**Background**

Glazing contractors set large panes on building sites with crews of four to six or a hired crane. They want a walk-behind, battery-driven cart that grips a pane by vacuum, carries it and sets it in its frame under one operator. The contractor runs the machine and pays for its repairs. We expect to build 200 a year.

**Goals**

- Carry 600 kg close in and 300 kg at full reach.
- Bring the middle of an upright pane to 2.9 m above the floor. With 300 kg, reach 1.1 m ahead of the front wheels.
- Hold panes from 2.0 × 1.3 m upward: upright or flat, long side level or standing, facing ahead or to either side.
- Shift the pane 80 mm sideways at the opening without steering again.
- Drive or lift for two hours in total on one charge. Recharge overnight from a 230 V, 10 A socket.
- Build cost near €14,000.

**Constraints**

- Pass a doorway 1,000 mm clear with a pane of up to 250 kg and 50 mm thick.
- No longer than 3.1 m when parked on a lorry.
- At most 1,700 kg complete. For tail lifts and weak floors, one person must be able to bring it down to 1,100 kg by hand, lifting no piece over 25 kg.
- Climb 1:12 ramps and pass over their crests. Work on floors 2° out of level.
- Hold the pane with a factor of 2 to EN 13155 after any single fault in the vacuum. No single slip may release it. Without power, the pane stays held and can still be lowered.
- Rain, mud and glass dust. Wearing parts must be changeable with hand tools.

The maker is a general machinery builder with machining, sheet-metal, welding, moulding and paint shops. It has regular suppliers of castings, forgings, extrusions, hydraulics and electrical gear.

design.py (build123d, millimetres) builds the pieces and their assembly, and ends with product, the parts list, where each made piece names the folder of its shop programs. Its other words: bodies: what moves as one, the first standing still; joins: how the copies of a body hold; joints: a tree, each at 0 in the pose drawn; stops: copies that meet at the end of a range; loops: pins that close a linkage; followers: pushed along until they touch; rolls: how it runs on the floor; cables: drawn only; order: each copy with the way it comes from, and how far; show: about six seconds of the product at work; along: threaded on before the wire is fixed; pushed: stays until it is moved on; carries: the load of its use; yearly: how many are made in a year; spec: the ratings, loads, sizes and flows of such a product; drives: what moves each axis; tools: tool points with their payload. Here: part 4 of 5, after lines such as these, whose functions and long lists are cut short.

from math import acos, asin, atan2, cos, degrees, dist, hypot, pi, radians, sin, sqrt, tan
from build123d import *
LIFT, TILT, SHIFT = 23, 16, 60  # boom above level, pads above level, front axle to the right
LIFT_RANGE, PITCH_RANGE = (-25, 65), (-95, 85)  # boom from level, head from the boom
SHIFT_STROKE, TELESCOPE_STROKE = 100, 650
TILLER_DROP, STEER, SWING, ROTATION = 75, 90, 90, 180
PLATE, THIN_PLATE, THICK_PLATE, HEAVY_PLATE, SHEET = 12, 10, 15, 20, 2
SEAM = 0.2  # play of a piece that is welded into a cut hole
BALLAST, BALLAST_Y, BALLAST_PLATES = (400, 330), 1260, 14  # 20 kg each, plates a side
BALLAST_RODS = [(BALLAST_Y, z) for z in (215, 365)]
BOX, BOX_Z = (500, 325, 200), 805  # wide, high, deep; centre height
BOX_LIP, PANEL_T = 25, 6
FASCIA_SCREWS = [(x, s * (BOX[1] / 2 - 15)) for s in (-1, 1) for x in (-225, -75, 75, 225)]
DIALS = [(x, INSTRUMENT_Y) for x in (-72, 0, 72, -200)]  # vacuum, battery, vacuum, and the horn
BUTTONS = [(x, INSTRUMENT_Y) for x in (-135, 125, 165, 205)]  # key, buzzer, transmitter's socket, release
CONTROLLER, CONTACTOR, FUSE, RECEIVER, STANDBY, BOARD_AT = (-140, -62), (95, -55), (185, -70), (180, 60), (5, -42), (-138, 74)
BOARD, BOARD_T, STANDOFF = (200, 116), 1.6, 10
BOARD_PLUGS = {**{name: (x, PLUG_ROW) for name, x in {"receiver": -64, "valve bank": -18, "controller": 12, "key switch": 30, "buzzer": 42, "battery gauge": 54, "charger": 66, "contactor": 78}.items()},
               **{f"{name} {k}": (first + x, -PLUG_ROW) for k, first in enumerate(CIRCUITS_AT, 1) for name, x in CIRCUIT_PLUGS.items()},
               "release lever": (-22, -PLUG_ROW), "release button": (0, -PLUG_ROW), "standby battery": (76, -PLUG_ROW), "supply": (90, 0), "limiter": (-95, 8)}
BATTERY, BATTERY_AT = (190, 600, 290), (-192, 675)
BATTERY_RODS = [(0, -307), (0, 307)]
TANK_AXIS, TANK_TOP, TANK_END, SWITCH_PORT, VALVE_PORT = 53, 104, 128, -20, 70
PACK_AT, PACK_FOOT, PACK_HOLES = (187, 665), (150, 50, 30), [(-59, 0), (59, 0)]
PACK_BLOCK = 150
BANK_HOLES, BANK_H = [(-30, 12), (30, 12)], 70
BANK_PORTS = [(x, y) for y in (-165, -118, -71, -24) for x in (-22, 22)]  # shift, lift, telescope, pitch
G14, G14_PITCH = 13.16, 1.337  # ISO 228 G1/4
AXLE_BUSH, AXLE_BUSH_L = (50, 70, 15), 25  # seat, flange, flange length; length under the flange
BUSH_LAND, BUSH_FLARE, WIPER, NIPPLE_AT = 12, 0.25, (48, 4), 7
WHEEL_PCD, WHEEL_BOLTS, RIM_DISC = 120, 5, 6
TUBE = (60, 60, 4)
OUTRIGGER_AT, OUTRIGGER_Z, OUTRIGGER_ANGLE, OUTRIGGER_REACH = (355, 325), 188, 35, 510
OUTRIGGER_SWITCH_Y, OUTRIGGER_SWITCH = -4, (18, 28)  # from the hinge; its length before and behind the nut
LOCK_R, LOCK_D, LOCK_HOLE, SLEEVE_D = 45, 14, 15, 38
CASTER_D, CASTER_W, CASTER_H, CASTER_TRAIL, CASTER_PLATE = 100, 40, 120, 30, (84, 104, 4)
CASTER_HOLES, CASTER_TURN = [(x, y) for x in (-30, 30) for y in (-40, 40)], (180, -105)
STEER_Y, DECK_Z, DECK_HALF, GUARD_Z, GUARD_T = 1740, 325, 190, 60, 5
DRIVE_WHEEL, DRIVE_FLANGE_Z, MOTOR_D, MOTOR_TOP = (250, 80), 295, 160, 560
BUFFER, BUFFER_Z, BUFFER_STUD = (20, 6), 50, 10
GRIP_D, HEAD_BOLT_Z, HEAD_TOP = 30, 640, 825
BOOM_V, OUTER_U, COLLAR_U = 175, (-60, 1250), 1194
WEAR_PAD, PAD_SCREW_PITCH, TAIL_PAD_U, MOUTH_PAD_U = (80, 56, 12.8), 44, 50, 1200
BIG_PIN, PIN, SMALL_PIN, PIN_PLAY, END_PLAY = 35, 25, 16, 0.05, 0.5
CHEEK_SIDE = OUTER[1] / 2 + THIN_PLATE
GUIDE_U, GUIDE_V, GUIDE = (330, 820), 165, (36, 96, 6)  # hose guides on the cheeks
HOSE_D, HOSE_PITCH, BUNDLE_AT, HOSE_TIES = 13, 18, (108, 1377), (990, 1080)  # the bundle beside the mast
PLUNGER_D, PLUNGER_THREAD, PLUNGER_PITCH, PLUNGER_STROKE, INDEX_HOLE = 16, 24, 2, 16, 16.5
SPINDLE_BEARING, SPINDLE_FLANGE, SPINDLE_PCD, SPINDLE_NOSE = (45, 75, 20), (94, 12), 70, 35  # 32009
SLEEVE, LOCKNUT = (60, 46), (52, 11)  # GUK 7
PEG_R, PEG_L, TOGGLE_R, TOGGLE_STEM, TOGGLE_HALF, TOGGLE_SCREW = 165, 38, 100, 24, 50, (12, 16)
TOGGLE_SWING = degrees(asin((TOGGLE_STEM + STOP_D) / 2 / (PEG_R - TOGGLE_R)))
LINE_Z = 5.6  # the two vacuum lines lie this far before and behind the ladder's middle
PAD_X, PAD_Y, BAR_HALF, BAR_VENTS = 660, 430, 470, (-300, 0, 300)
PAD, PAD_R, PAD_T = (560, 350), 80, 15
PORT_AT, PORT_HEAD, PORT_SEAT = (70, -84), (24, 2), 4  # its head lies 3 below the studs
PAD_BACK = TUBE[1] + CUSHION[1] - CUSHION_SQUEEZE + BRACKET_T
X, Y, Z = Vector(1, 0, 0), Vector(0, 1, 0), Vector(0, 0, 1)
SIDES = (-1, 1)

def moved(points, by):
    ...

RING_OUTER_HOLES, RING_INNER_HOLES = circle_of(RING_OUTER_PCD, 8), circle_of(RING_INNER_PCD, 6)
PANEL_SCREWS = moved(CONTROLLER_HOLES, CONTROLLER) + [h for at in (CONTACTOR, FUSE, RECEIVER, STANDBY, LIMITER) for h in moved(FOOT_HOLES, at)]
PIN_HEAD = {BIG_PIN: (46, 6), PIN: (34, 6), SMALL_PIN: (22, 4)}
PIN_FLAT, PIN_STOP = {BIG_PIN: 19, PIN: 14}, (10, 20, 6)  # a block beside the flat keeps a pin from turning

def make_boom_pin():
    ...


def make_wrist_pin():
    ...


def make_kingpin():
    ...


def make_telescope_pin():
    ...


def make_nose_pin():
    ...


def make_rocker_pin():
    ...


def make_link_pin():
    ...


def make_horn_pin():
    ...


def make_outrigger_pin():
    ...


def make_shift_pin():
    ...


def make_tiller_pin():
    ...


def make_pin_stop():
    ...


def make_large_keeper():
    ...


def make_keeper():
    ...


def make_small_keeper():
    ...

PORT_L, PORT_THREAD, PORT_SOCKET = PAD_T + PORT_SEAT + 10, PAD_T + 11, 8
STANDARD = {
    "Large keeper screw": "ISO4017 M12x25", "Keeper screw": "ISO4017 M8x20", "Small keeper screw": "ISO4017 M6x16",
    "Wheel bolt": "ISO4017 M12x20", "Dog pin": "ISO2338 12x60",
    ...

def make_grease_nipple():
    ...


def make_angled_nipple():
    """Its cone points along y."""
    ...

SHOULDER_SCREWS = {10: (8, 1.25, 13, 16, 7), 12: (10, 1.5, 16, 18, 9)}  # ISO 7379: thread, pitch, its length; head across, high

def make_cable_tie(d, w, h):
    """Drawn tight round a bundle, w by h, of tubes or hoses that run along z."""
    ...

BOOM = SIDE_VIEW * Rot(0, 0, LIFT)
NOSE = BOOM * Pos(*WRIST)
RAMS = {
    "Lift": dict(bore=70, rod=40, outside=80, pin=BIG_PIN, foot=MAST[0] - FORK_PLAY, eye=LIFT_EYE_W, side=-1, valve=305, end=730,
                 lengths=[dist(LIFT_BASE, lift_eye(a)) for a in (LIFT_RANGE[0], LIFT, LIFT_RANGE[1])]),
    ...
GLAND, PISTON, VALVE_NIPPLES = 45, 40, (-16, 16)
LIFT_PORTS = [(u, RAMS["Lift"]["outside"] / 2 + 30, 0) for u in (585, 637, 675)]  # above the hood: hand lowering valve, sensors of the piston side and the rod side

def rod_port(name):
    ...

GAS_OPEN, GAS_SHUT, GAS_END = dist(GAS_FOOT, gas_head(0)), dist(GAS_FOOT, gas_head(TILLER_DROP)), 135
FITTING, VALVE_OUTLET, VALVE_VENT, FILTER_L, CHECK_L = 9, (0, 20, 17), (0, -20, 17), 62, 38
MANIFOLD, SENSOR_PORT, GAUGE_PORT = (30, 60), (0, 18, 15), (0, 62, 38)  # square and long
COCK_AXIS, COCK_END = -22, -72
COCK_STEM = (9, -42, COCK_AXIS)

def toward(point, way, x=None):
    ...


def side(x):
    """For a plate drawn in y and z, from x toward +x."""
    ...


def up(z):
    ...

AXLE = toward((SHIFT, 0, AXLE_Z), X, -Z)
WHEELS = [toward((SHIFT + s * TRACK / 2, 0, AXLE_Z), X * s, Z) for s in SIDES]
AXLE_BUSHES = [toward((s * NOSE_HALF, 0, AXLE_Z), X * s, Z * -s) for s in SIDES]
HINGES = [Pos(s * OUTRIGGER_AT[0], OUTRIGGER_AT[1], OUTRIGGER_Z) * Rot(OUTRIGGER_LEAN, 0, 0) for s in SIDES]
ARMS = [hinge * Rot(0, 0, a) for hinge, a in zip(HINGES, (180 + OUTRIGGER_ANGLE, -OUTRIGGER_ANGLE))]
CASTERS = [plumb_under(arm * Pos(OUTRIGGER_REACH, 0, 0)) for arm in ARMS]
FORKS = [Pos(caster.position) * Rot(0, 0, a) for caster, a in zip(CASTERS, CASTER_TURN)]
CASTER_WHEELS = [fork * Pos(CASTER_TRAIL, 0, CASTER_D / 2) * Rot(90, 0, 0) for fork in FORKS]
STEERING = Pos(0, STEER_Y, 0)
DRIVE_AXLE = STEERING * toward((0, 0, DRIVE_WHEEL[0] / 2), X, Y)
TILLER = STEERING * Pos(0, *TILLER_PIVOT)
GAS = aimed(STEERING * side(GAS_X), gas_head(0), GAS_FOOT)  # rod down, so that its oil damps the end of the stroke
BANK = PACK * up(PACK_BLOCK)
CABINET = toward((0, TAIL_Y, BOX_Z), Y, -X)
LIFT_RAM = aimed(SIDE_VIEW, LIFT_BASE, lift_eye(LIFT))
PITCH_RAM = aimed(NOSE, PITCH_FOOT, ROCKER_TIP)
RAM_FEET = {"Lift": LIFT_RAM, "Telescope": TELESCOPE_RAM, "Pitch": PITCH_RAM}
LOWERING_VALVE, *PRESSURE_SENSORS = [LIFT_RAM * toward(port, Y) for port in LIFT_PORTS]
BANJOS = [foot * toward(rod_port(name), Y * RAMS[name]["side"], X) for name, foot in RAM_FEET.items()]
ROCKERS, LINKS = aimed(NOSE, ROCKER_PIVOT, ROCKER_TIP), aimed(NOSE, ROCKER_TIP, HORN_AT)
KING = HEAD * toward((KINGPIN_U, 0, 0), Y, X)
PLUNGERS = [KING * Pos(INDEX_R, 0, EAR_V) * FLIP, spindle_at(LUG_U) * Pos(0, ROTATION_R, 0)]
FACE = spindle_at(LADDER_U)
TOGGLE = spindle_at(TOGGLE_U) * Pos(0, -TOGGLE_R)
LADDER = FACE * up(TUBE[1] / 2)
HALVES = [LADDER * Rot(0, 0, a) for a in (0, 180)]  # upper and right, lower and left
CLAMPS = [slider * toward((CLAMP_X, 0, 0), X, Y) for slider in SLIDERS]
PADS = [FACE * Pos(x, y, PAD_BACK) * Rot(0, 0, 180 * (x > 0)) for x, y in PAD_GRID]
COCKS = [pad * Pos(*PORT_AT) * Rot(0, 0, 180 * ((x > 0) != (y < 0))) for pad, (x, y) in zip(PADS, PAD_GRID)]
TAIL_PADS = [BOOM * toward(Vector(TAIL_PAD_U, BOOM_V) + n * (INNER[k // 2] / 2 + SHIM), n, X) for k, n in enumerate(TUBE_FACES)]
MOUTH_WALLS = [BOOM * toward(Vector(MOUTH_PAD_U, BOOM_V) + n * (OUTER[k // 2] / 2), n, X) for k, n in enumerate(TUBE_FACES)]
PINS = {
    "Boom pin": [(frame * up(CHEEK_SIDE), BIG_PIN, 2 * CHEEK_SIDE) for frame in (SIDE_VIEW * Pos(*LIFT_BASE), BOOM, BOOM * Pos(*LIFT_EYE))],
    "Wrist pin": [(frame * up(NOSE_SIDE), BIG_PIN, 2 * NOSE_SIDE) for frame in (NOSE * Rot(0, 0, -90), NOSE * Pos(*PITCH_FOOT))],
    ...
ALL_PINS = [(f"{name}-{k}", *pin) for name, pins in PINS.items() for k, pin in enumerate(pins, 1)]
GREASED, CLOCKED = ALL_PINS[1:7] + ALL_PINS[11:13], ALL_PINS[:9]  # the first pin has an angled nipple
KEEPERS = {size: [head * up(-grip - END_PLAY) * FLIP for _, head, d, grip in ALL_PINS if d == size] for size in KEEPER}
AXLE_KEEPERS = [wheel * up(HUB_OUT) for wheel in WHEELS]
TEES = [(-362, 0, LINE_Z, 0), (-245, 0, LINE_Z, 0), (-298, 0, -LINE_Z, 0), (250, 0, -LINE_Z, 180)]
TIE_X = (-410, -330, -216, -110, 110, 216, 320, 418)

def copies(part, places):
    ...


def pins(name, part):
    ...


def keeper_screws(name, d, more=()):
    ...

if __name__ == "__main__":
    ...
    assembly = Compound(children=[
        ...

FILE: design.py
        *copies(make_cable_tie(8, 8, 8 + 2 * LINE_Z), [LADDER * side(x) for x in TIE_X]),  # Cable tie
        *copies(make_cable_tie(HOSE_D, 2 * HOSE_D, 2 * HOSE_D), [Pos(*BUNDLE_AT, z) for z in HOSE_TIES]),  # Hose tie

        *pins("Boom pin", make_boom_pin()),  # Boom pin
        *pins("Wrist pin", make_wrist_pin()),  # Wrist pin
        *pins("Kingpin", make_kingpin()),  # Kingpin
        *pins("Link pin", make_link_pin()),  # Link pin
        *pins("Rocker pin", make_rocker_pin()),  # Rocker pin
        *pins("Telescope pin", make_telescope_pin()),  # Telescope pin
        *pins("Nose pin", make_nose_pin()),  # Nose pin
        *pins("Horn pin", make_horn_pin()),  # Horn pin
        *pins("Outrigger pin", make_outrigger_pin()),  # Outrigger pin
        *pins("Shift pin", make_shift_pin()),  # Shift pin
        *pins("Tiller pin", make_tiller_pin()),  # Tiller pin
        *copies(make_large_keeper(), KEEPERS[BIG_PIN] + AXLE_KEEPERS),  # Large keeper
        *copies(make_keeper(), KEEPERS[PIN]),  # Keeper
        *copies(make_small_keeper(), KEEPERS[SMALL_PIN]),  # Small keeper
        *keeper_screws("Large keeper screw", BIG_PIN, AXLE_KEEPERS),  # Large keeper screw
        *keeper_screws("Keeper screw", PIN),  # Keeper screw
        *keeper_screws("Small keeper screw", SMALL_PIN),  # Small keeper screw
        *copies(make_grease_nipple(), [head * up(PIN_HEAD[d][1]) for _, head, d, _ in GREASED] + [bush * toward((0, AXLE_BUSH[1] / 2, NIPPLE_AT), Y) for bush in AXLE_BUSHES]),  # Grease nipple
        ALL_PINS[0][1] * up(PIN_HEAD[BIG_PIN][1]) * make_angled_nipple(),  # Angled nipple-1
        *copies(make_pin_stop(), [head * Pos(PIN_FLAT[d] + SEAM + PIN_STOP[0] / 2, 0) for _, head, d, _ in CLOCKED]),  # Pin stop
    ])


# ================================================================ what each piece is
YELLOW, BLACK, ZINC = "#f2a71b paint", "#1a1d22 paint", "zinc steel"
S355, S235, DC01 = "structural steel S355", "mild steel S235", "steel DC01"
MADE = {
    (S355, YELLOW): "Floor, Spine, Mast, Mast cap, Mast boss, Tail plate, Deck, Steering stop, Bulkhead, Front wall, Side wall, Left nose wall, Right nose wall, Nose plate, "
                    "Eye plate, Outrigger lug, Lug web, Outrigger stop, Left outrigger arm, Right outrigger arm, Outrigger sleeve, Outrigger post, Post cap, Outrigger foot, "
                    "Outer boom, Boom cheek, Boom collar, Hose guide, Inner boom, Inner boom cap, Wire lug, Nose cheek, Cheek tie, Wrist plate, Wrist boss, Swivel block, Index plate, "
                    "Yoke plate, Upper ear, Lower ear, Yoke web, Swing stop, Plunger lug, Toggle lug, Stop peg, "
                    "Head hub, Centre plate, Rail, Rung, Pad stub, End bar, Slider, Nut bar, Slider plate, Clamp plate, Spindle sleeve, Pin stop",
    (S235, YELLOW): "Wheel guard, Pad bracket",
    (S355, BLACK): "Shift lug, Dog hub, Dog plate, Tiller base, Tiller cheek, Tiller stop, Tiller foot, Tiller arm, Rocker, Link, Link web, Stop toggle",
    (S235, "#3a3c40 paint"): "Ballast plate",
    (DC01, BLACK): "Hood top, Left hood side, Right hood side, Hood front, Hood hatch, Nose cover, Box body, Box end, Instrument plate, Box door",
    (S235, ZINC): "Shelf, Box panel, Pack foot, Large keeper, Keeper, Small keeper",
    ("steel C45", ZINC): "Lock pin, Lift spacer, Telescope spacer, Rocker spacer, Spring spacer, Bearing spacer, Cone spacer, Seal ring",
    ("steel C45", "blackened steel"): "Wheel hub",
    ("alloy steel 42CrMo4", ZINC): ", ".join([*PINS, "Spindle"]),
    ("alloy steel 42CrMo4", "chrome"): "Axle",
    (DC01, ZINC): "Pad shim",
    ("phosphor bronze", "bronze"): "Axle bush, Flanged bush, Wrist bush",
    ("PA6", "#e8e4d4 plastic"): "Tail pad, Mouth pad",
    ("aluminium 6061-T6", "aluminium"): "Pad plate",
    ("rubber NR", "#30373d rubber"): "Pad mat, Pad cushion",
    ("foam", "#ddd6c8 rubber"): "Rim seal",  # closed-cell EPDM sponge
    ("brass C360", "nickel"): "Suction port",
    ("FR4", "green"): "Valve board",
}


def thread(male, d, pitch, start, way, length):
    return {"male": male, "d": d, "pitch": pitch, "from": list(Vector(start)), "to": list(Vector(start) + way * length)}


def port(start, way, length=12):
    return thread(False, G14, G14_PITCH, start, way, length)


def bought(what, material, finish, grams, *threads):
    return {"bought": what, "material": material, "finish": finish, "grams": grams, **({"threads": list(threads)} if threads else {})}


def ram_pieces(name, what, grams, *threads):
    pieces = {f"{name} {part}": bought(what, "steel", finish, g) for part, finish, g in zip(("barrel", "rod", "rod eye"), (BLACK, "chrome", BLACK), grams)}
    pieces[f"{name} barrel"]["threads"] = [port(rod_port(name), Y * -RAMS[name]["side"], FITTING), *threads]
    return pieces


def shoulder_screw(d, shoulder, grams):
    screw, pitch, length, *_ = SHOULDER_SCREWS[d]
    return bought(f"shoulder screw ISO 7379 {d} x {shoulder}, M{screw}", "steel", "blackened steel", grams, thread(True, screw, pitch, (0, 0, 0), -Z, length))


def panel_unit(what, finish, grams, d):
    return bought(what, "plastic", finish, grams, thread(True, d, 1.5, (0, 0, 0), -Z, 20))


FITTING_THREAD = thread(True, G14, G14_PITCH, (0, 0, 0), -Z, FITTING)
WHEEL = "solid load wheel 380 x 95, hard rubber cured onto an 8 inch steel rim, 1400 kg at 6 km/h"  # 1330 kg with a full pane swung to its side and the caster over a hollow
CASTER = "heavy swivel castor 100 x 40, polyurethane on cast iron, 550 kg rolling and 1100 kg standing"  # 400 kg beside its tyre under a swung pane, 970 kg alone on a board
DRIVE = "upright drive wheel unit 250 x 80: motor 24 V 1500 W with Hall sensors, gearbox 25:1, spring brake, covered terminals"
RING = "sealed four-point slewing ring bearing 170 x 300"
HANDLE = "tiller head with throttle, belly switch and horn button, 24 V"
GAS_SPRING, SHIFT_RAM = "gas spring 8/18, 600 N, with end damping", "hydraulic cylinder 40/22 x 100 with an eye at each end, 20 MPa"
PLUNGER, COCK = "spring index plunger 16, M24 x 2, hardened pin, self-returning", "elbow ball valve G1/4 with push-in 8 mm"
DISCONNECTOR = "emergency stop battery disconnect switch 24 V 250 A"
RADIO = "radio transmitter 433 MHz with two proportional joysticks, a stop button and a 10 m cable for use without radio or charge"
BOUGHT = {
    **{name: {"bought": size} for name, size in STANDARD.items()},
    "Cover screw": {"bought": STANDARD["Cover screw"], "finish": ZINC},
    **ram_pieces("Lift", "hydraulic cylinder 70/40 x 600 with double counterbalance valve and a block for lowering valve and sensors, 20 MPa", (14300, 8200, 1200), *[port(at, -Y) for at in LIFT_PORTS]),
    **ram_pieces("Telescope", "hydraulic cylinder 50/32 x 650 with double holding valve, 20 MPa", (8200, 6200, 1100)),
    **ram_pieces("Pitch", "hydraulic cylinder 63/32 x 500 with double holding valve, 20 MPa", (10300, 4600, 600)),
    "Banjo": bought("banjo fitting G1/4 with bolt and crimped ferrule", "steel", ZINC, 130, thread(True, G14, G14_PITCH, (0, 0, 0), -Z, FITTING - 1)),
    "Lowering valve": bought("emergency lowering needle valve G1/4 with hand knob, 35 MPa", "steel", "red paint", 140, FITTING_THREAD),
    "Pressure sensor": bought("pressure transducer G1/4, 0 to 25 MPa, 24 V, 4 to 20 mA", "steel", ZINC, 110, FITTING_THREAD),
    "Boom sensor": bought("boom length and angle sensor 24 V: draw wire 1000 long and inclinometer, sealed", "plastic", "black plastic", 320),
    "Load limiter": bought("load moment limiter 24 V with tilt sensor: inputs for two pressures, boom sensor and two switches, seven relay contacts that open without power", "plastic", "grey plastic", 280),
    "Outrigger switch": bought("inductive proximity switch M12 x 1, 24 V, 8 mm range", "brass", "nickel", 35, thread(True, 12, 1, (0, 0, 0), -Z, OUTRIGGER_SWITCH[0])),
    "Shift barrel": bought(SHIFT_RAM, "steel", BLACK, 1900),
    "Shift rod": bought(SHIFT_RAM, "steel", "chrome", 850),
    "Tyre": bought(WHEEL, "rubber", "#3b3b38 rubber", 8500),
    "Rim": bought(WHEEL, "steel", BLACK, 3400),
    "Wheel bearing inner": bought("ball bearing 6207-2RS", "steel", "steel", 120),
    "Wheel bearing outer": bought("ball bearing 6207-2RS", "steel", "steel", 170),
    "Spindle bearing cone": bought("taper roller bearing 32009", "steel", "steel", 220),
    "Spindle bearing cup": bought("taper roller bearing 32009", "steel", "steel", 120),
    "Large dry bush": bought("wrapped plain bush 35 x 39 x 12, steel with PTFE lining, ISO 3547", "steel", "steel", 21),
    "Small dry bush": bought("wrapped plain bush 25 x 28 x 12, steel with PTFE lining, ISO 3547", "steel", "steel", 11),
    "Lip seal": bought("shaft seal 55 x 75 x 8, NBR", "rubber", "black rubber", 25),
    "Axle wiper": bought("rod wiper 40 x 48 x 4, NBR in a steel case", "rubber", "black rubber", 8),
    "Spindle locknut": bought("self-locking bearing nut GUK 7, M35 x 1.5", "steel", "blackened steel", 80, thread(False, SPINDLE_NOSE, 1.5, (0, 0, 0), Z, LOCKNUT[1])),
    "Caster plate": bought(CASTER, "steel", ZINC, 350),
    "Caster fork": bought(CASTER, "steel", BLACK, 700),
    "Caster core": bought(CASTER, "cast iron", "silver paint", 950),
    "Caster tread": bought(CASTER, "polyurethane", "#d9823f rubber", 160),
    "Drive unit": bought(DRIVE, "steel", "#2a2d33 paint", 38000, *[thread(False, 10, 1.5, (x, y, DRIVE_FLANGE_Z), -Z, 18) for x, y in RING_INNER_HOLES]),
    "Drive wheel": bought(DRIVE, "polyurethane", "#8c2f1c rubber", 8000),
    "Slewing ring inner": bought(RING, "steel", "blackened steel", 7200),
    "Slewing ring outer": bought(RING, "steel", "blackened steel", 6200, *[thread(False, 10, 1.5, (x, y, DECK_Z), -Z, 28) for x, y in RING_OUTER_HOLES]),
    "Tiller head": bought(HANDLE, "plastic", "black plastic", 1700, thread(False, 8, 1.25, (-25.1, 0, HEAD_BOLT_Z), -X, 9)),
    "Tiller switch pod": bought(HANDLE, "plastic", "grey plastic", 200),
    "Belly switch": bought(HANDLE, "plastic", "red plastic", 60),
    "Tiller switch": bought("inductive proximity switch M12 x 1, 24 V, 4 mm range", "brass", "nickel", 35, thread(True, 12, 1, (0, 0, 0), -Z, THIN_PLATE - 0.5)),
    "Tiller buffer": bought("rubber buffer 20 x 6 with an M6 stud", "rubber", "black rubber", 8, thread(True, 6, 1, (0, 0, 0), -Z, BUFFER_STUD)),
    "Gas spring barrel": bought(GAS_SPRING, "steel", BLACK, 130),
    "Gas spring rod": bought(GAS_SPRING, "steel", "chrome", 70),
    "Short shoulder screw": shoulder_screw(10, 20, 25),
    "Long shoulder screw": shoulder_screw(10, 30, 32),
    "Toggle screw": shoulder_screw(*TOGGLE_SCREW, 38),
    "Hatch screw": bought("knurled thumb screw DIN 653 M5 x 10", "steel", "blackened steel", 11, thread(True, 5, 0.8, (0, 0, 0), -Z, 10)),
    "Lashing eye": bought("eye bolt DIN 580 M16, 700 kg", "steel", ZINC, 280, thread(True, 16, 2, (0, 0, 0), -Z, 27)),
    "Grease nipple": bought("grease nipple DIN 71412 A, M8 x 1", "steel", ZINC, 5, thread(True, 8, 1, (0, 0, 0), -Z, 5.5)),
    "Angled nipple": bought("grease nipple DIN 71412 C, M8 x 1", "steel", ZINC, 9, thread(True, 8, 1, (0, 0, 0), -Z, 5.5)),
    "Plunger body": bought(PLUNGER, "steel", ZINC, 170, thread(True, PLUNGER_THREAD, PLUNGER_PITCH, (0, 0, 0), -Z, THICK_PLATE)),
    "Plunger pin": bought(PLUNGER, "steel", "steel", 110),
    "Boom plug": bought("ribbed tube plug 160 x 120", "LDPE", "black plastic", 95),
    "Tube plug": bought("ribbed tube plug 60 x 60", "LDPE", "black plastic", 22),
    "Cable gland": bought("snap-in cable gland for a 64 mm hole, with a slit insert that grips several leads", "rubber", "black rubber", 30),
    "Hose grommet": bought("open grommet for a 50 mm hole in a 12 mm wall", "rubber", "black rubber", 18),
    "Edge trim": bought("edge trim for 12 mm plate, 400 long", "rubber", "black rubber", 22),
    "Snap bushing": bought("open snap bushing for a 25 mm hole, walls to 4 mm", "PA6", "black plastic", 2),
    "Cable tie": bought("cable tie 4.8 wide", "PA6", "black plastic", 1),
    "Hose tie": bought("cable tie 4.8 wide, 200 long", "PA6", "black plastic", 1.5),
    "Box gasket": bought("self-adhesive EPDM foam strip, 3 thick, laid round the instrument plate", "foam", "black rubber", 15),
    "Door gasket": bought("self-adhesive EPDM foam strip, 3 thick, laid round the door", "foam", "black rubber", 12),
    "Standoff": bought("hexagon standoff M3 x 10, male and female", "brass", "brass", 2, thread(True, 3, 0.5, (0, 0, 0), -Z, 5), thread(False, 3, 0.5, (0, 0, STANDOFF), -Z, 7)),
    "Battery": bought("lithium iron phosphate battery 24 V 250 Ah with 200 A fuse, main switch, 120 A protection board and thermistor", "steel", "#24406e paint", 55000),
    "Charger": bought("sealed battery charger 24 V 50 A with a drive interlock contact that opens on the mains", "aluminium", "aluminium", 4200),
    "Power pack": bought("hydraulic power pack: motor 24 V 2200 W, gear pump 5.2 L/min, relief 20 MPa, tank 12 L filled, with a return port", "steel", "#2a2d33 paint", 29000,
                         *[thread(False, 10, 1.5, (x, y, 0), Z, 15) for x, y in PACK_HOLES], *[thread(False, 8, 1.25, (x, y, PACK_BLOCK), -Z, 14) for x, y in BANK_HOLES]),
    "Valve bank": bought("hydraulic valve bank, four 4/3 solenoid valves 24 V 20 W with flow throttles, ports M14 x 1.5", "aluminium", "aluminium", 7000),
    "Vacuum pump": bought("diaphragm vacuum pump 24 V 60 W, 45 L/min, -80 kPa", "aluminium", "aluminium", 1900),
    "Vacuum tank": bought("vacuum tank 1.3 L, three ports G1/4", "aluminium", "#2f6db0 paint", 900, port((0, TANK_END, TANK_AXIS), -Y), *[port((0, y, TANK_TOP), -Z) for y in (SWITCH_PORT, VALVE_PORT)]),
    "Check valve": bought("check valve G1/4 with push-in 8 mm", "brass", "nickel", 45, FITTING_THREAD),
    "Vacuum switch": bought("adjustable vacuum switch 24 V, G1/4, its contact closes on vacuum", "plastic", "grey plastic", 70, FITTING_THREAD),
    "Release valve": bought("bistable 3/2 vacuum valve with two solenoids 24 V 5 W, stays as set without power, G1/4", "aluminium", "black plastic", 210, FITTING_THREAD, port(VALVE_OUTLET, -Y), port(VALVE_VENT, Y)),
    "Vent silencer": bought("sintered silencer G1/4", "brass", "bronze", 15, FITTING_THREAD),
    "Vacuum manifold": bought("manifold block G1/4 with a sensor port and a push-in elbow 6 mm", "aluminium", "aluminium", 130,
                              thread(True, G14, G14_PITCH, (0, 0, 0), -Y, FITTING), port(SENSOR_PORT, -Z, 10), port((0, MANIFOLD[1], 0), -Y)),
    "Vacuum filter": bought("vacuum filter with water trap, G1/4 and push-in 8 mm", "plastic", "white plastic", 40, FITTING_THREAD),
    "Pad cock": bought(COCK, "brass", "nickel", 85, port((0, 0, 0), -Z)),
    "Cock handle": bought(COCK, "plastic", "black plastic", 4),
    "Tube tee": bought("push-in tee 8 mm", "plastic", "light grey plastic", 12),
    "Tube union": bought("push-in straight union 8 mm", "plastic", "light grey plastic", 7),
    "Traction controller": bought("combined traction and pump controller 24 V: 150 A a phase, pump chopper with soft start and speed input, battery draw limited to 105 A", "aluminium", "#2c4f8a plastic", 1900),
    "Main contactor": bought("DC contactor 24 V 200 A", "plastic", "black plastic", 620),
    "Main fuse": bought("fuse holder with bolt-down fuse 150 A", "plastic", "black plastic", 140),
    "Radio receiver": bought("radio remote receiver 24 V: eight relay outputs, a stop relay and a 0 to 5 V speed output", "plastic", "orange plastic", 260),
    "Aerial": panel_unit("whip aerial 433 MHz for a 22 mm hole", "black plastic", 45, 22),
    "Transmitter": bought(RADIO, "plastic", "orange plastic", 650),
    "Joystick": bought(RADIO, "rubber", "black rubber", 25),
    "Transmitter stop": bought(RADIO, "plastic", "#d8262c plastic", 15),
    "Holster": bought("holster for the radio transmitter", "plastic", "black plastic", 150),
    "Transmitter socket": panel_unit("sealed socket 22 mm with cap, for the transmitter's cable", "black plastic", 25, 22),
    "Standby battery": bought("standby battery 24 V 0.8 Ah, nickel-metal hydride, with trickle charger and fuse", "plastic", "grey plastic", 380),
    "Emergency disconnect": bought(DISCONNECTOR, "plastic", "black plastic", 480, thread(True, 22, 1.5, (0, 0, 0), Z, 14)),
    "Stop knob": bought(DISCONNECTOR + ", its mushroom knob", "plastic", "#d8262c plastic", 30, thread(False, 12, 1.75, (0, 0, 16), Z, 8)),
    "Release lever": panel_unit("lever switch 22 mm, two poles, three positions, sprung to the middle, 24 V 5 A", "black plastic", 110, 22),
    "Vacuum gauge": panel_unit("panel vacuum gauge 52 mm, -100 kPa", "chrome", 120, 52),
    "Battery gauge": panel_unit("battery gauge 52 mm, 24 V", "black plastic", 90, 52),
    "Key switch": panel_unit("key switch 22 mm, 24 V 10 A", "chrome", 60, 22),
    "Buzzer": panel_unit("flashing buzzer 22 mm, 24 V 0.5 W", "red plastic", 25, 22),
    "Horn": panel_unit("panel horn 52 mm, 24 V 5 W", "black plastic", 90, 52),
    "Release button": panel_unit("push button 22 mm, two contacts, 24 V 5 A", "green plastic", 35, 22),
    "Mains inlet": panel_unit("sealed mains inlet 22 mm with cap and fuse, 230 V 10 A, three poles", "blue plastic", 40, 22),
    "Earth lock washer": bought("toothed lock washer DIN 6797 A 6.4", "steel", ZINC, 0.3),
    "Earth lug": bought("crimp ring lug M6 for 2.5 mm2", "copper", "tin", 2),
    "Gauge nut": bought("ring nut M52 x 1.5", "plastic", "black plastic", 8, thread(False, 52, 1.5, (0, 0, 0), Z, 6)),
    "Button nut": bought("ring nut M22 x 1.5", "plastic", "black plastic", 3, thread(False, 22, 1.5, (0, 0, 0), Z, 6)),
}
BOUGHT["Emergency disconnect"]["threads"].append(thread(True, 12, 1.75, (0, 0, 14), Z, 10))
PIECES = {name: {"folder": name.lower().replace(" ", "_"), "material": material, "finish": finish} for (material, finish), names in MADE.items() for name in names.split(", ")} | BOUGHT
PIECES["Floor"]["threads"] = [thread(False, 10, 1.5, (x, y, 0), Z, PLATE) for x, y in moved(BATTERY_RODS, BATTERY_AT)]
PIECES["Spine"]["threads"] = [thread(False, 20, 2.5, (y, z, 0), Z, HEAVY_PLATE) for y, z in BALLAST_RODS]
PIECES["Pad plate"]["threads"] = [port((*PORT_AT, 0), Z, PAD_T)]
PIECES["Suction port"]["threads"] = [thread(True, G14, G14_PITCH, (0, 0, -PORT_L), Z, PORT_THREAD)]


# ================================================================ order of assembly, with each copy's body and joins
# Screws and rods in tapped holes go in with medium thread locker, pipe threads with sealant; all nuts on screws and rods lock themselves.
BODIES, JOINS = {"chassis": []}, []


def named(piece, *numbers):
    return [f"{piece}-{n}" for n in numbers or (1,)]


def run(piece, count, nth=0):
    """The nth set of count copies."""
    return named(piece, *range(nth * count + 1, (nth + 1) * count + 1))


def unit(number, *pieces):
    return [f"{piece}-{number}" for piece in pieces]


def spot(frame, *point):
    return [round(v, 3) for v in (frame * Pos(*(point or (0, 0, 0)))).position]


def way(frame, local=Z):
    return [round(v, 6) for v in (frame * Pos(local)).position - frame.position]


def ride(body, names):
    BODIES.setdefault(body, []).extend(names)
    return names


def put(names, source=None, travel=0, then=(), **joins):
    """One step: what goes in, where it comes from, and what each copy is welded, pressed, glued or snapped to."""
    names = [names] if isinstance(names, str) else names
    for kind, others in joins.items():
        JOINS.extend([name, other, kind] for name in names for other in ([others] if isinstance(others, str) else others))
    if then:
        return [{"put": names, "path": [list(Vector(way) * far) for way, far in ((source, travel), *then)]}]
    return [{"put": names, **({"from": list(source), "travel": travel} if travel else {})}]


def steps(*lists):
    return [step for part in lists for step in part]


def on(body, *lists):
    """These steps' copies move with that body, unless they have one already."""
    def within(some):
        return [name for step in some for name in (within(step["steps"]) if "group" in step else step["put"]) if name[0] != "@"]
    taken = {name for names in BODIES.values() for name in names}
    ride(body, [name for name in within(steps(*lists)) if name not in taken])
    return steps(*lists)


def group(name, parts, source=None, travel=0):
    return [{"group": name, "steps": parts}, *put("@" + name, source, travel)]


def pinned(pin, body):
    """A pin from its head's side, its keeper and screw from the other, and its grease nipple."""
    _, head, d, grip = next(p for p in ALL_PINS if p[0] == pin)
    n, size = [p[0] for p in ALL_PINS if p[2] == d].index(pin) + 1, {BIG_PIN: "Large keeper", PIN: "Keeper", SMALL_PIN: "Small keeper"}[d]
    nipples = [put(f"Grease nipple-{k}", way(head), 20) for k, p in enumerate(GREASED, 1) if p[0] == pin]
    nipples += [put("Angled nipple-1", way(head), 20)] * (pin == ALL_PINS[0][0])
    return on(body, put(pin, way(head), grip + 10), put(f"{size}-{n}", way(head, -Z), 20), put(f"{size} screw-{n}", way(head, -Z), 35), *nipples)


def pin_stop(pin, plate):
    n, head = next((k, p[1]) for k, p in enumerate(CLOCKED, 1) if p[0] == pin)
    return put(f"Pin stop-{n}", way(head), 20, weld=plate)


def ram(name, barrel, rod, source, travel, *fittings):
    """A cylinder, with its banjo and other fittings screwed in on the bench."""
    n = list(RAMS).index(name)
    return group(f"{name.lower()} cylinder", on(barrel, put([f"{name} barrel-1", *ride(rod, unit(1, name + " rod", name + " rod eye"))]),
                                                put(f"Banjo-{n + 1}", way(BANJOS[n]), 20), *fittings), source, travel)


HANDS = list(zip((1, 2), SIDES, ("left", "right")))
OUTRIGGER_ARMS = unit(1, "Left outrigger arm", "Right outrigger arm")
ALONG, ABOVE, LEFT, FORWARD = way(BOOM, X), way(BOOM, Y), -X, way(FACE)
BACKWARD, BELOW = way(FACE, -Z), way(BOOM, -Y)

chassis = steps(  # MAG welded in a jig, line bored, then powder coated
    put("Floor-1"),
    group("mast", steps(put("Mast-1"), put("Mast boss-1", X, 130, weld="Mast-1"), put("Mast cap-1", Z, 20, weld="Mast-1")), Z, 50),
    *[put(f"Spine-{n}", X * s, 320, weld=["Floor-1", "Mast-1"]) for n, s, _ in HANDS],
    pin_stop("Boom pin-1", "Spine-1"),
    put("Tail plate-1", Y, 50, weld=["Floor-1", "Mast-1"]),
    put("Deck-1", Y, 150, weld=["Tail plate-1", "Mast-1", "Spine-1", "Spine-2"]),
    put(named("Steering stop", 1, 2), Z, 50, weld="Deck-1"),
    put("Bulkhead-1", Z, 300, weld=["Floor-1", "Spine-1", "Spine-2"]),
    put("Front wall-1", Z, 300, weld=["Floor-1", "Spine-1", "Spine-2"]),
    put(named("Side wall", 1, 2), Z, 550, weld=["Floor-1", "Front wall-1", "Bulkhead-1"]),
    put(["Left nose wall-1", "Right nose wall-1"], Z, 300, weld=["Floor-1", "Front wall-1"]),
    put("Nose plate-1", -Y, 50, weld=["Floor-1", "Left nose wall-1", "Right nose wall-1"]),
    put(named("Shift lug", 1, 2), -X, 50, weld="Left nose wall-1"),
    *[steps(put(lower, X * s, 150, weld=["Floor-1", f"Side wall-{n}"]), put(f"Lug web-{n}", X * s, 150, weld=[lower, f"Side wall-{n}"]),
            put(upper, X * s, 150, weld=unit(n, "Side wall", "Lug web")), put(f"Outrigger stop-{n}", way(HINGES[n - 1]), 320, weld=[upper, lower]))
      for (n, s, _), lower, upper in zip(HANDS, named("Outrigger lug", 2, 3), named("Outrigger lug", 1, 4))],
    put(named("Eye plate", 1, 2), -Z, 30, weld="Floor-1"),
    *[steps(put(f"Flanged bush-{n}", X * s, 50, press="Mast boss-1"), put(f"Axle bush-{n}", X * s, 80, press=f"{hand.title()} nose wall-1"),
            put(f"Axle wiper-{n}", X * s, 20, press=f"Axle bush-{n}"), put(f"Grease nipple-{len(GREASED) + n}", Y, 20)) for n, s, hand in HANDS],
    put(named("Lashing eye", 1, 2), Z, 50),
    *[put(f"Outrigger switch-{n}", X * -s, 30) for n, s, _ in HANDS],
    put(named("Edge trim", 1, 2), Y, 20, snap="Bulkhead-1"), put("Hose grommet-1", Y, 20, snap="Front wall-1"),
    *[put(run("Hood washer", 3, n - 1), X * s, 20, glue=f"Side wall-{n}") for n, s, _ in HANDS],
)
JOINS.append(["Mast-1", "Floor-1", "weld"])

front_axle = steps(
    group("shift cylinder", on("axle", put("Dog hub-1"), put(named("Dog plate", 1, 2), Z, 40, weld="Dog hub-1"),
                               put(ride("chassis", named("Shift barrel")) + named("Shift rod"), -X, 60), pinned("Shift pin-2", "axle")), Z, 300),
    pinned("Shift pin-1", "chassis"),
    on("axle", put("Axle-1", X, 700), put("Dog pin-1", Y, 70, press=["Dog hub-1", "Axle-1"])),
    *[on("axle", group(f"{hand} hub", steps(
        put(ride(f"{hand} wheel", [f"Wheel hub-{n}"])),
        put([f"Wheel bearing inner-{2 * n - 1}", *ride(f"{hand} wheel", [f"Wheel bearing outer-{2 * n - 1}"])], X * -s, 40),
        put(f"Bearing spacer-{n}", X * s, 80),
        put([f"Wheel bearing inner-{2 * n}", *ride(f"{hand} wheel", [f"Wheel bearing outer-{2 * n}"])], X * s, 40)), X * s, 100),
        put(f"Large keeper-{len(KEEPERS[BIG_PIN]) + n}", X * s, 20), put(f"Large keeper screw-{len(KEEPERS[BIG_PIN]) + n}", X * s, 35),
        on(f"{hand} wheel", put(unit(n, "Rim", "Tyre"), X * s, 120), put(run("Wheel bolt", WHEEL_BOLTS, n - 1), X * s, 60))) for n, s, hand in HANDS],
)
JOINS.extend([f"Wheel bearing outer-{k}", f"Wheel hub-{(k + 1) // 2}", "press"] for k in range(1, 5))

outriggers = steps(*[steps(
    group(f"{hand} outrigger", on(
        f"{hand} outrigger", put(arm), put(f"Outrigger sleeve-{n}", way(HINGES[n - 1]), 70, weld=arm),
        put(f"Outrigger post-{n}", Z, 90, weld=arm), put(f"Post cap-{n}", Z, 20, weld=f"Outrigger post-{n}"), put(f"Outrigger foot-{n}", -Z, 20, weld=f"Outrigger post-{n}"),
        put([f"Caster plate-{n}", *ride(f"{hand} caster", [f"Caster fork-{n}"]), *ride(f"{hand} caster wheel", unit(n, "Caster core", "Caster tread"))], -Z, 30),
        *[put(nut, way(CASTERS[n - 1], Vector(hole).normalized()), 60) for nut, hole in zip(run("Caster nut", 4, n - 1), CASTER_HOLES)], put(run("Caster screw", 4, n - 1), Z, 110)), way(ARMS[n - 1], X), 150),
    pinned(f"Outrigger pin-{n}", "chassis"),
    on(f"{hand} lock pin", put(f"Lock pin-{n}", way(HINGES[n - 1]), 100))) for (n, s, hand), arm in zip(HANDS, OUTRIGGER_ARMS)])

drive = steps(
    put(["Slewing ring outer-1", *ride("steering", named("Slewing ring inner"))], -Z, 300),
    put(run("Deck screw", 8), Z, 50),
    on("steering", put(["Drive unit-1", *ride("drive wheel", named("Drive wheel"))], -Z, 600),
       group("tiller bracket", steps(put("Tiller base-1"), put(named("Tiller cheek", 1, 2), Z, 30, weld="Tiller base-1"),
                                     put(named("Tiller stop", 1, 2), X, 80, weld=named("Tiller cheek", 1, 2))), Z, 300),
       put(run("Ring screw", 6), Z, 280)),
    group("tiller", on("tiller", put("Tiller foot-1"), put("Tiller arm-1", Z, 30, weld="Tiller foot-1"), put("Snap bushing-9", -Y, 20, snap="Tiller arm-1"), put("Tiller buffer-1", -Y, 20),
                       put(unit(1, "Tiller head", "Tiller switch pod", "Belly switch"), Z, 80), put("Tiller head screw-1", X, 80)), Z, 150),
    pinned("Tiller pin-1", "steering"),
    on("tiller", put("Spring spacer-1", X, 30)),
    put(ride("gas barrel", named("Gas spring barrel")) + ride("gas rod", named("Gas spring rod")), X, 40),
    on("steering", put("Short shoulder screw-1", X, 40), put("Tiller switch-1", -X, 30)), on("tiller", put("Long shoulder screw-1", X, 50)),
    put("Wheel guard-1", Y, 500), *[put(run("Guard screw", 3, n - 1), X * s, 30) for n, s, _ in HANDS],
)

bays = steps(
    ram("Lift", "lift barrel", "lift rod", Z, 500, put(["Lowering valve-1", *named("Pressure sensor", 1, 2)], way(LOWERING_VALVE), 20)), pinned("Boom pin-1", "chassis"),
    put("Pack foot-1", Z, 300), put("Power pack-1", Z, 550), put(named("Pack screw", 1, 2), -Z, 70),
    put("Valve bank-1", Z, 150), put(named("Valve bank screw", 1, 2), Z, 100),
    put("Mains inlet-1", Y, 60), put("Button nut-8", -Y, 50, [(Z, 220)]), put("Earth lock washer-1", -Y, 20), put("Earth lug-1", -Y, 20), put("Earth screw-1", -Y, 25),
    put("Charger-1", Z, 300), put(named("Charger screw", 1, 2), Z, 300),
    put("Battery-1", Z, 550), put(named("Battery rod", 1, 2), Z, 550), put("Shelf-1", Z, 250), put(named("Battery nut", 1, 2), Z, 40),
    put(named("Vacuum tank", 1, 2), Z, 100), put(named("Vacuum pump", 1, 2), Z, 250), put(run("Shelf screw", 8), Z, 130),
    put(named("Check valve", 1, 2), Y, 15), put(named("Vacuum switch", 1, 2), Z, 30), put(named("Release valve", 1, 2), Z, 30),
    put(named("Vacuum manifold", 1, 2), Y, 20), put(named("Vent silencer", 1, 2), -Y, 15), put(named("Vacuum switch", 3, 4), Z, 30), put(named("Vacuum filter", 1, 2), Y, 20),
)

ballast = steps(*[steps(
    put(run("Ballast rod", 2, n - 1), X * s, 40), *[put(plate, X * s, 350) for plate in run("Ballast plate", BALLAST_PLATES, 2 - n)],
    put(run("Ballast washer", 2, n - 1), X * s, 40), put(run("Ballast nut", 2, n - 1), X * s, 40)) for n, s, _ in HANDS])

boom = steps(
    group("boom", on(
        "boom", put("Outer boom-1"), put("Boom collar-1", ALONG, 40, weld="Outer boom-1"), put("Eye plate-3", ABOVE, 30, weld="Outer boom-1"),
        *[steps(put(f"Boom cheek-{n}", X * -s, 30, weld="Outer boom-1"), put(run("Hose guide", 2, n - 1), X * -s, 30, weld=f"Boom cheek-{n}")) for n, s, _ in HANDS],
        pin_stop("Boom pin-2", "Boom cheek-2"), pin_stop("Boom pin-3", "Boom cheek-2"),
        put("Boom sensor-1", ABOVE, 30), put(named("Boom sensor screw", 1, 2), ABOVE, 60),
        *[steps(group(f"mouth pad {k + 1}", steps(put(f"Mouth pad-{k + 1}"), put(run("Pad insert", 2, k), way(wall), 20, press=f"Mouth pad-{k + 1}")), ALONG, 100),
                put(f"Pad shim-{k + 1}", ALONG, 100), put(run("Mouth pad screw", 2, k), way(wall), 40)) for k, wall in enumerate(MOUTH_WALLS)],
        on("inner boom", group("inner boom", steps(
            put("Inner boom-1"), put("Inner boom cap-1", ALONG, 20, weld="Inner boom-1"), put("Wire lug-1", ABOVE, 20, weld="Inner boom-1"),
            *[put(f"Nose cheek-{n}", X * -s, 30, weld="Inner boom-1") for n, s, _ in HANDS], put("Cheek tie-1", ABOVE, 80, weld=named("Nose cheek", 1, 2)),
            put("Hose guide-5", LEFT, 30, weld="Nose cheek-2"), pin_stop("Wrist pin-1", "Nose cheek-2"), pin_stop("Wrist pin-2", "Nose cheek-2"),
            *[put(f"Small dry bush-{n + 2}", X * -s, 20, press=f"Nose cheek-{n}") for n, s, _ in HANDS]), ALONG, 1300),
           *[steps(put(f"Pad shim-{k + 5}", way(BOOM, -X), 170), put(f"Tail pad-{k + 1}", way(BOOM, -X), 170), put(run("Tail pad screw", 2, k), way(pad), 60)) for k, pad in enumerate(TAIL_PADS)]),
        put("Boom plug-1", way(BOOM, -X), 30, press="Outer boom-1"),
        ram("Telescope", "boom", "inner boom", BELOW, 200), put(named("Telescope spacer", 1, 2), BELOW, 200),
        pinned("Telescope pin-1", "boom"), pinned("Nose pin-1", "inner boom")), Z, 300),
    pinned("Boom pin-2", "boom"), on("boom", put(named("Lift spacer", 1, 2), -Y, 120)), pinned("Boom pin-3", "boom"),
)

wrist = steps(
    group("wrist", on(
        "wrist", put("Swivel block-1"), put("Index plate-1", way(KING), 30, weld="Swivel block-1"),
        put(named("Wrist plate", 1, 2), BACKWARD, 30, weld="Swivel block-1"), put("Wrist boss-1", X, 100, weld=named("Wrist plate", 1, 2)), pin_stop("Horn pin-1", "Wrist plate-2"),
        *[steps(put(f"Wrist bush-{n}", X * -s, 40, press="Wrist boss-1"), put(f"Flanged bush-{n + 2}", way(KING, Z * -s), 40, press="Swivel block-1")) for n, s, _ in HANDS]), ALONG, 120),
    pinned("Wrist pin-1", "inner boom"),
    group("link", on("link", put("Link web-1"), *[steps(put(f"Link-{n}", X * -s, 20, weld="Link web-1")) for n, s, _ in HANDS],
                     *[put(unit(n, "Large dry bush", "Small dry bush"), X * -s, 20, press=f"Link-{n}") for n, s, _ in HANDS]), way(LINKS, -X), 150),
    pinned("Horn pin-1", "wrist"),
    ram("Pitch", "pitch barrel", "pitch rod", ABOVE, 120), pinned("Wrist pin-2", "inner boom"),
    on("rockers", *[put(f"Rocker spacer-{n}", X * s, 40) for n, s, _ in HANDS], put("Rocker-1", X, 40),
       group("left rocker", steps(put("Rocker-2"), pin_stop("Link pin-1", "Rocker-2"), pin_stop("Rocker pin-1", "Rocker-2")), -X, 40)),
    pinned("Rocker pin-1", "rockers"), pinned("Link pin-1", "rockers"),
    group("yoke", on(
        "yoke", put("Yoke plate-1"), put("Upper ear-1", way(KING), 20, weld="Yoke plate-1"), put("Lower ear-1", way(KING, -Z), 20, weld="Yoke plate-1"),
        *[put(f"Yoke web-{n}", X * -s, 20, weld=["Yoke plate-1", "Upper ear-1", "Lower ear-1"]) for n, s, _ in HANDS],
        put(["Plunger lug-1", "Swing stop-1"], way(KING), 40, weld="Upper ear-1"), put("Toggle lug-1", way(KING, -Z), 20, weld="Lower ear-1"), pin_stop("Kingpin-1", "Upper ear-1"),
        put("Spindle-1", BACKWARD, 460), put(run("Spindle screw", 4), BACKWARD, 340), put("Seal ring-1", FORWARD, 140),
        on("stop toggle", put("Stop toggle-1", FORWARD, 30)), put("Toggle screw-1", FORWARD, 40)), FORWARD, 260),
    pinned("Kingpin-1", "yoke"),
)

frame = on(
    "frame",
    group("ladder", steps(
        put("Rail-1"), put(run("Rung", 4), way(FACE, -Y), 30, weld="Rail-1"), put("Rail-2", way(FACE, -Y), 30, weld=run("Rung", 4)),
        *[put(f"Pad stub-{n}", FORWARD, 80, weld=f"Rail-{n}") for n in (1, 2)],
        put("Centre plate-1", BACKWARD, 30, weld=["Rail-1", "Rail-2", "Rung-2", "Rung-3"]), put(["Head hub-1", "Stop peg-1"], BACKWARD, 40, weld="Centre plate-1"),
        put([*ride("yoke", ["Spindle bearing cone-1"]), "Spindle bearing cup-1"], BACKWARD, 90), put(ride("yoke", ["Cone spacer-1"]), FORWARD, 90),
        put([*ride("yoke", ["Spindle bearing cone-2"]), "Spindle bearing cup-2"], FORWARD, 90),
        put("Lip seal-1", BACKWARD, 20, press="Head hub-1")), FORWARD, 150),
    on("yoke", put("Spindle sleeve-1", FORWARD, 80), put("Spindle locknut-1", FORWARD, 30),
       put(["Plunger body-2", *ride("rotation plunger", ["Plunger pin-2"])], BACKWARD, 60, [(way(KING), 100)]),
       put(["Plunger body-1", *ride("swing plunger", ["Plunger pin-1"])], way(KING), 100)),
    *[group(f"slider {k}", steps(put(f"Slider-{k}"), put(f"Nut bar-{k}", way(clamp), 370, weld=f"Slider-{k}"), put(f"Slider plate-{k}", way(clamp), 20, weld=f"Slider-{k}"),
                                 put(f"Slider dowel-{k}", way(clamp), 20, press=f"Slider plate-{k}")), way(clamp), 370) for k, clamp in enumerate(CLAMPS, 1)],
    put(run("Lock bolt", 4), way(FACE, -Y), 30),
    *[steps(put(f"End bar-{n}", way(half, X), 30), put(run("Clamp plate", 2, n - 1), way(half, X), 30), put(run("Clamp bolt", 8, n - 1), way(half, X), 100),
            *[put(run("Clamp nut", 8, n - 1)[k::2], way(half, -X), 20, [(way(half, Z * s), 60)]) for k, s in enumerate(SIDES)],
            put(f"Tube plug-{3 * n - 2}", way(half, Y), 30, press=f"Pad stub-{n}"), put(f"Tube plug-{3 * n - 1}", way(half, Y), 30, press=f"End bar-{n}"),
            put(f"Tube plug-{3 * n}", way(half, -Y), 30, press=f"End bar-{n}")) for n, half in enumerate(HALVES, 1)],
    *[steps(group(f"pad {n}", steps(
        put(f"Pad plate-{n}"), put(f"Pad mat-{n}", FORWARD, 20, glue=f"Pad plate-{n}"), put(f"Rim seal-{n}", FORWARD, 20, glue=f"Pad plate-{n}"),
        put(f"Suction port-{n}", FORWARD, 50), put([f"Pad cock-{n}", *ride(f"cock handle {n}", [f"Cock handle-{n}"])], BACKWARD, 30),
        put(f"Pad bracket-{n}", BACKWARD, 50), put(run("Pad screw", 4, n - 1), BACKWARD, 80), put(f"Pad cushion-{n}", BACKWARD, 80, glue=f"Pad bracket-{n}")), FORWARD, 90),
        put(f"Pad bolt-{n}", way(pad, -X), 100), put(f"Pad nut-{n}", way(pad, X), 25)) for n, pad in enumerate(PADS, 1)],
    *[put(f"Snap bushing-{4 * n - 4 + k}", way(FACE, X * s), 20, snap=f"Rung-{k}") for n, s, _ in HANDS for k in range(1, 5)],
    put(run("Tube tee", len(TEES)), BACKWARD, 60), put("Tube union-1", BACKWARD, 60), put("Tube union-2", FORWARD, 60),
    [{"put": run("Cable tie", len(TIE_X)), "in_place": "tied"}],
)
JOINS.extend([f"Spindle bearing cup-{n}", "Head hub-1", "press"] for n in (1, 2))

controls = steps(
    group("box", steps(
        put("Box body-1"), *[put(f"Box end-{n}", X * -s, 20, weld="Box body-1") for n, s, _ in HANDS],
        *[put(run("Door nut", 4, n - 1), -Y, 15, [(Z * -s, 50), (Y, 60)], press="Box body-1") for n, s, _ in HANDS], put(run("Cable gland", 3), -Z, 20, snap="Box body-1"),
        group("panel", steps(
            put("Box panel-1"), put(unit(1, "Traction controller", "Main contactor", "Main fuse", "Radio receiver", "Standby battery", "Load limiter"), Y, 20), put(run("Panel screw", len(PANEL_SCREWS)), Y, 90),
            put(run("Standoff", 4), Y, 20), put("Valve board-1", Y, 70), put(run("Board screw", 4), Y, 70)), Y, 210),
        put("Emergency disconnect-1", -Z, 52, [(Y, 160)]), put("Button nut-5", Z, 40), put("Stop knob-1", Z, 30),
        put(["Release lever-1", "Aerial-1"], Z, 60), put(named("Button nut", 6, 7), -Z, 48, [(Y, 160)])), Z, 400),
    put(run("Box screw", 4), Y, 260),
    group("instruments", steps(
        put("Instrument plate-1"), put(named("Door nut", *range(9, 15)), -Y, 20, press="Instrument plate-1"), put("Box gasket-1", -Y, 20, glue="Instrument plate-1"),
        put(["Vacuum gauge-1", "Vacuum gauge-2", *unit(1, "Battery gauge", "Horn", "Key switch", "Buzzer", "Transmitter socket", "Release button")], Y, 60),
        put(run("Gauge nut", len(DIALS)) + run("Button nut", len(BUTTONS)), -Y, 60)), Y, 60),
    put(run("Door screw", len(FASCIA_SCREWS)), Y, 20),
    group("door", steps(put("Box door-1"), put(named("Door nut", 15, 16), -Y, 20, press="Box door-1"), put("Door gasket-1", -Y, 20, glue="Box door-1"),
                        put("Holster-1", Y, 20), put(named("Door screw", 15, 16), Y, 20)), Y, 30),
    put(named("Door screw", *range(9, 15)), Y, 20),
    put(["Transmitter-1", "Joystick-1", "Joystick-2", "Transmitter stop-1"], Z, 60),
)
JOINS.append(["Transmitter-1", "Holster-1", "rests"])

covers = steps(
    [{"put": run("Hose tie", len(HOSE_TIES)), "in_place": "tied"}],
    group("hood", steps(put("Hood top-1"), *[steps(put(f"{hand.title()} hood side-1", X * s, 30, weld="Hood top-1"),
                                                   put(run("Hatch nut", 2, n - 1), X * -s, 20, press=f"{hand.title()} hood side-1")) for n, s, hand in HANDS],
                        put("Hood front-1", -Y, 20, weld=["Hood top-1", "Left hood side-1", "Right hood side-1"])), -Y, 1250),
    *[steps(put(run("Hood screw", 3, n - 1), X * s, 25), put(f"Hood hatch-{n}", X * s, 20), put(run("Hatch screw", 2, n - 1), X * s, 20)) for n, s, _ in HANDS],
    put("Nose cover-1", -Y, 300), put(named("Cover screw", 1, 2), -Y, 25),
)


# ================================================================ joints
def hinge(name, carrier, moves, place, span=None, axis=Z, **more):
    return {"name": name, "type": "hinge", "on": carrier, "moves": moves, "at": spot(place), "axis": way(place, axis), **({"range": list(span)} if span else {}), **more}


def slide(name, carrier, moves, place, span, axis=X, **more):
    return hinge(name, carrier, moves, place, [round(v, 2) for v in span], axis, **more) | {"type": "slide"}


def travel_of(name):
    shut, now, full = RAMS[name]["lengths"]
    return shut - now, full - now


def loop(a, b, place):
    return {"between": [a, b], "at": spot(place), "axis": way(place)}


def stops(joint, *ends):
    return [{"joint": joint, "at": round(at, 2), "between": [a, b]} for at, a, b in ends]


FOLD = 90 + OUTRIGGER_ANGLE
JOINTS = [
    hinge("steering", "chassis", "steering", STEERING, (-STEER, STEER), holds_by="hand"),
    hinge("travel", "steering", "drive wheel", DRIVE_AXLE),
    hinge("tiller", "steering", "tiller", TILLER, (0, TILLER_DROP), -X, holds_by="hand"),  # let go, the gas spring stands it against its stop
    hinge("gas spring swing", "tiller", "gas barrel", GAS),
    slide("gas spring", "gas barrel", "gas rod", GAS, (GAS_SHUT - GAS_OPEN, 0)),
    slide("side shift", "chassis", "axle", AXLE, (-SHIFT_STROKE, 0), Z),
    hinge("lift", "chassis", "boom", BOOM, [a - LIFT for a in LIFT_RANGE]),
    hinge("lift cylinder swing", "chassis", "lift barrel", LIFT_RAM),
    slide("lift cylinder", "lift barrel", "lift rod", LIFT_RAM, travel_of("Lift")),
    slide("telescope", "boom", "inner boom", BOOM * Pos(MOUTH_PAD_U, BOOM_V), travel_of("Telescope")),
    hinge("pitch", "inner boom", "wrist", NOSE, [a - TILT + LIFT for a in PITCH_RANGE]),
    hinge("rockers", "inner boom", "rockers", ROCKERS),
    hinge("link", "rockers", "link", LINKS),
    hinge("pitch cylinder swing", "inner boom", "pitch barrel", PITCH_RAM),
    slide("pitch cylinder", "pitch barrel", "pitch rod", PITCH_RAM, travel_of("Pitch")),
    slide("swing lock", "yoke", "swing plunger", PLUNGERS[0], (0, PLUNGER_STROKE), -Z, holds_by=["Plunger pin-1", "Plunger body-1"]),
    hinge("swing", "wrist", "yoke", KING, (-SWING, SWING), after={"swing lock": PLUNGER_STROKE}, holds_by=["Plunger pin-1", "Index plate-1"]),
    slide("rotation lock", "yoke", "rotation plunger", PLUNGERS[1], (0, PLUNGER_STROKE), -Z, holds_by=["Plunger pin-2", "Plunger body-2"]),
    hinge("rotation", "yoke", "frame", FACE, (-ROTATION, ROTATION), after={"rotation lock": PLUNGER_STROKE}, holds_by=["Plunger pin-2", "Centre plate-1"]),
    hinge("stop toggle", "yoke", "stop toggle", TOGGLE, (-round(TOGGLE_SWING, 2), round(TOGGLE_SWING, 2)), holds_by="load"),
    *[hinge(f"pad cock {n}", "frame", f"cock handle {n}", cock * Pos(*COCK_STEM), (0, 90), X, holds_by=unit(n, "Cock handle", "Pad cock")) for n, cock in enumerate(COCKS, 1)],
]
STOPS = [
    *stops("steering", (STEER, "Tiller base-1", "Steering stop-1"), (-STEER, "Tiller base-1", "Steering stop-2")),
    *stops("tiller", (0, "Tiller buffer-1", "Tiller stop-1"), (TILLER_DROP, "Tiller foot-1", "Tiller stop-2")),
    *stops("side shift", *[(at, "Shift rod-1", "Shift barrel-1") for at in (-SHIFT_STROKE, 0)]),
    *stops("telescope", *[(at, "Telescope rod-1", "Telescope barrel-1") for at in travel_of("Telescope")]),
    *stops("swing", *[(at, "Swing stop-1", "Index plate-1") for at in (-SWING, SWING)]),
    *stops("rotation", *[(at, "Stop toggle-1", "Lower ear-1") for at in (-ROTATION, ROTATION)]),
    *stops("stop toggle", *[(at, "Stop toggle-1", "Lower ear-1") for at in (-TOGGLE_SWING, TOGGLE_SWING)]),
]
for (n, s, hand), arm in zip(HANDS, OUTRIGGER_ARMS):
    JOINTS += [
        hinge(f"{hand} wheel", "axle", f"{hand} wheel", WHEELS[n - 1], axis=Z * s),
        slide(f"{hand} lock pin", "chassis", f"{hand} lock pin", ARMS[n - 1] * Pos(LOCK_R, 0, 0), (0, 100), Z, loose=True),
        hinge(f"{hand} outrigger", "chassis", f"{hand} outrigger", HINGES[n - 1], (0, FOLD), Z * s, holds_by=[f"Lock pin-{n}", arm]),
        hinge(f"{hand} caster", f"{hand} outrigger", f"{hand} caster", FORKS[n - 1] * up(CASTER_H - 10)),
        hinge(f"{hand} caster wheel", f"{hand} caster", f"{hand} caster wheel", CASTER_WHEELS[n - 1]),
    ]
    STOPS += stops(f"{hand} outrigger", (0, arm, f"Outrigger stop-{n}"), (FOLD, arm, f"Lug web-{n}"))


# ================================================================ hoses, tubes and wires
def line(body, *points, frame=Location()):
    """Corners of a cable's way, on one body."""
    return [(body, (frame * Pos(*point)).position) for point in points]


def coil(start, bulge, end, quarters, hand, depth=-88):
    """The corners of a coiled tube behind the ladder, which comes down at start and leaves at end; its axis bends toward bulge."""
    a, b, c, corners, square = Vector(start), Vector(bulge), Vector(end), [], [(1, -1), (-1, -1), (-1, 1), (1, 1)]
    for k in range(quarters + 1):
        t, (s, z) = k / quarters, square[k % 4]
        out = ((b - a) * (1 - t) + (c - b) * t).cross(Z).normalized() * hand
        along = a * (1 - t) ** 2 + b * (2 * t * (1 - t)) + c * t**2
        corners.append(tuple(along + out * (COIL_R * (s - 1 + t - t * square[quarters % 4][0])) + Z * (depth + z * COIL_R)))
    return corners


def cable(d, finish, *parts):
    """Straight runs from corner to corner, with bends of a little over three diameters."""
    corners = [corner for part in parts for corner in part]
    through = [(*corners[0], corners[1][1] - corners[0][1])]
    for (_, a), (body, p), (_, b) in zip(corners, corners[1:], corners[2:]):
        before, after = (p - a).normalized(), (b - p).normalized()
        cut = d * max(BEND * tan(radians(before.get_angle(after)) / 2), 1)
        for q, heading in ((p - before * cut, before), (p + after * cut, after)):
            if (q - through[-1][1]).length > d / 2:
                through.append((body, q, heading))
    through.append((*corners[-1], corners[-1][1] - corners[-2][1]))
    return {"d": d, "finish": finish, "through": [[body, [round(v, 1) for v in p], [round(v, 3) for v in heading.normalized()]] for body, p, heading in through]}


def fixed(*points):
    return line("chassis", *points)


def ladder(*points):
    return line("frame", *points, frame=LADDER)


def on_boom(*points):
    """u, v, and x as in the machine."""
    return line("boom", *[(u, v, -x) for u, v, x in points], frame=BOOM)


def on_nose(*points):
    return line("inner boom", *[(u, v, -x) for u, v, x in points], frame=NOSE)


def nipple(name, body, k, lead):
    ram = RAMS[name]
    u, v = ram["valve"] + VALVE_NIPPLES[k], ram["side"] * (ram["outside"] / 2 + 16)
    return line(body, (u, v, -42 - lead), (u, v, -42), frame=RAM_FEET[name])


def bank_port(k, height):
    x, y, z = spot(BANK, *BANK_PORTS[k], BANK_H + 20)
    return fixed((x, y, z), (x, y, height))


def opposite(points):
    return [(-x, -y, z) for x, y, z in points]


def in_box(*points):
    """Seen from behind: to the right, up, and out from the mast."""
    return line("chassis", *points, frame=CABINET)


def plug(name, out, pin=0):
    """From one of the valve board's headers, straight out."""
    x, y = moved([BOARD_PLUGS[name]], BOARD_AT)[0]
    return in_box((x, y + pin, PANEL_TOP + STANDOFF + BOARD_T + HEADER_H), (x, y + pin, out))


def stud(at, offset, high):
    return at[0] + offset[0], at[1] + offset[1], PANEL_TOP + high + 2


def off(point, x=0, y=0, z=0):
    return point[0] + x, point[1] + y, point[2] + z


def under_box(x, out, z):
    """Down through a grommet, to the height z."""
    return in_box((x, 35 - BOX[1] / 2, out), (x, z - BOX_Z, out))


BEND, COIL_R, PANEL_TOP, HEADER_H = 3.25, 28, SHEET + PANEL_T, 10
HOSE, AIR, RED, WIRE = "black rubber", "#dcdad0 plastic", "red rubber", "black rubber"
GUIDE_X, COCK_Z, BAY_X = CHEEK_SIDE + GUIDE[0] / 2, PAD_BACK - TUBE[1] / 2 + COCK_AXIS, BATTERY_AT[0]
NEAR_COCK, FAR_COCK, COCK_X, COCK_LEAD = PAD_Y + PORT_AT[1] + COCK_END, PAD_Y - PORT_AT[1] + COCK_END, PAD_X - PORT_AT[0], 32


def beside_the_mast(s, k):
    """Up beside the mast, round the boom's pivot and through the first guide, as the kth of four. On the right, four hoses are tied round a lead."""
    y, v = BUNDLE_AT[1] + HOSE_PITCH * (k - 1.5), 135 + 20 * k
    hoses = dict(enumerate(moved([(a * HOSE_D / 2, b * HOSE_D / 2) for b in SIDES for a in SIDES], BUNDLE_AT)))
    x, tied = hoses.get(k, BUNDLE_AT) if s > 0 else (-BUNDLE_AT[0], y)
    return fixed((x, y, 720), *[(x, tied, z) for z in (*HOSE_TIES, 1120)]) + on_boom((-30 - 22 * k, v - 20, x + s * 12), (150, v, s * GUIDE_X), (430, v, s * GUIDE_X))
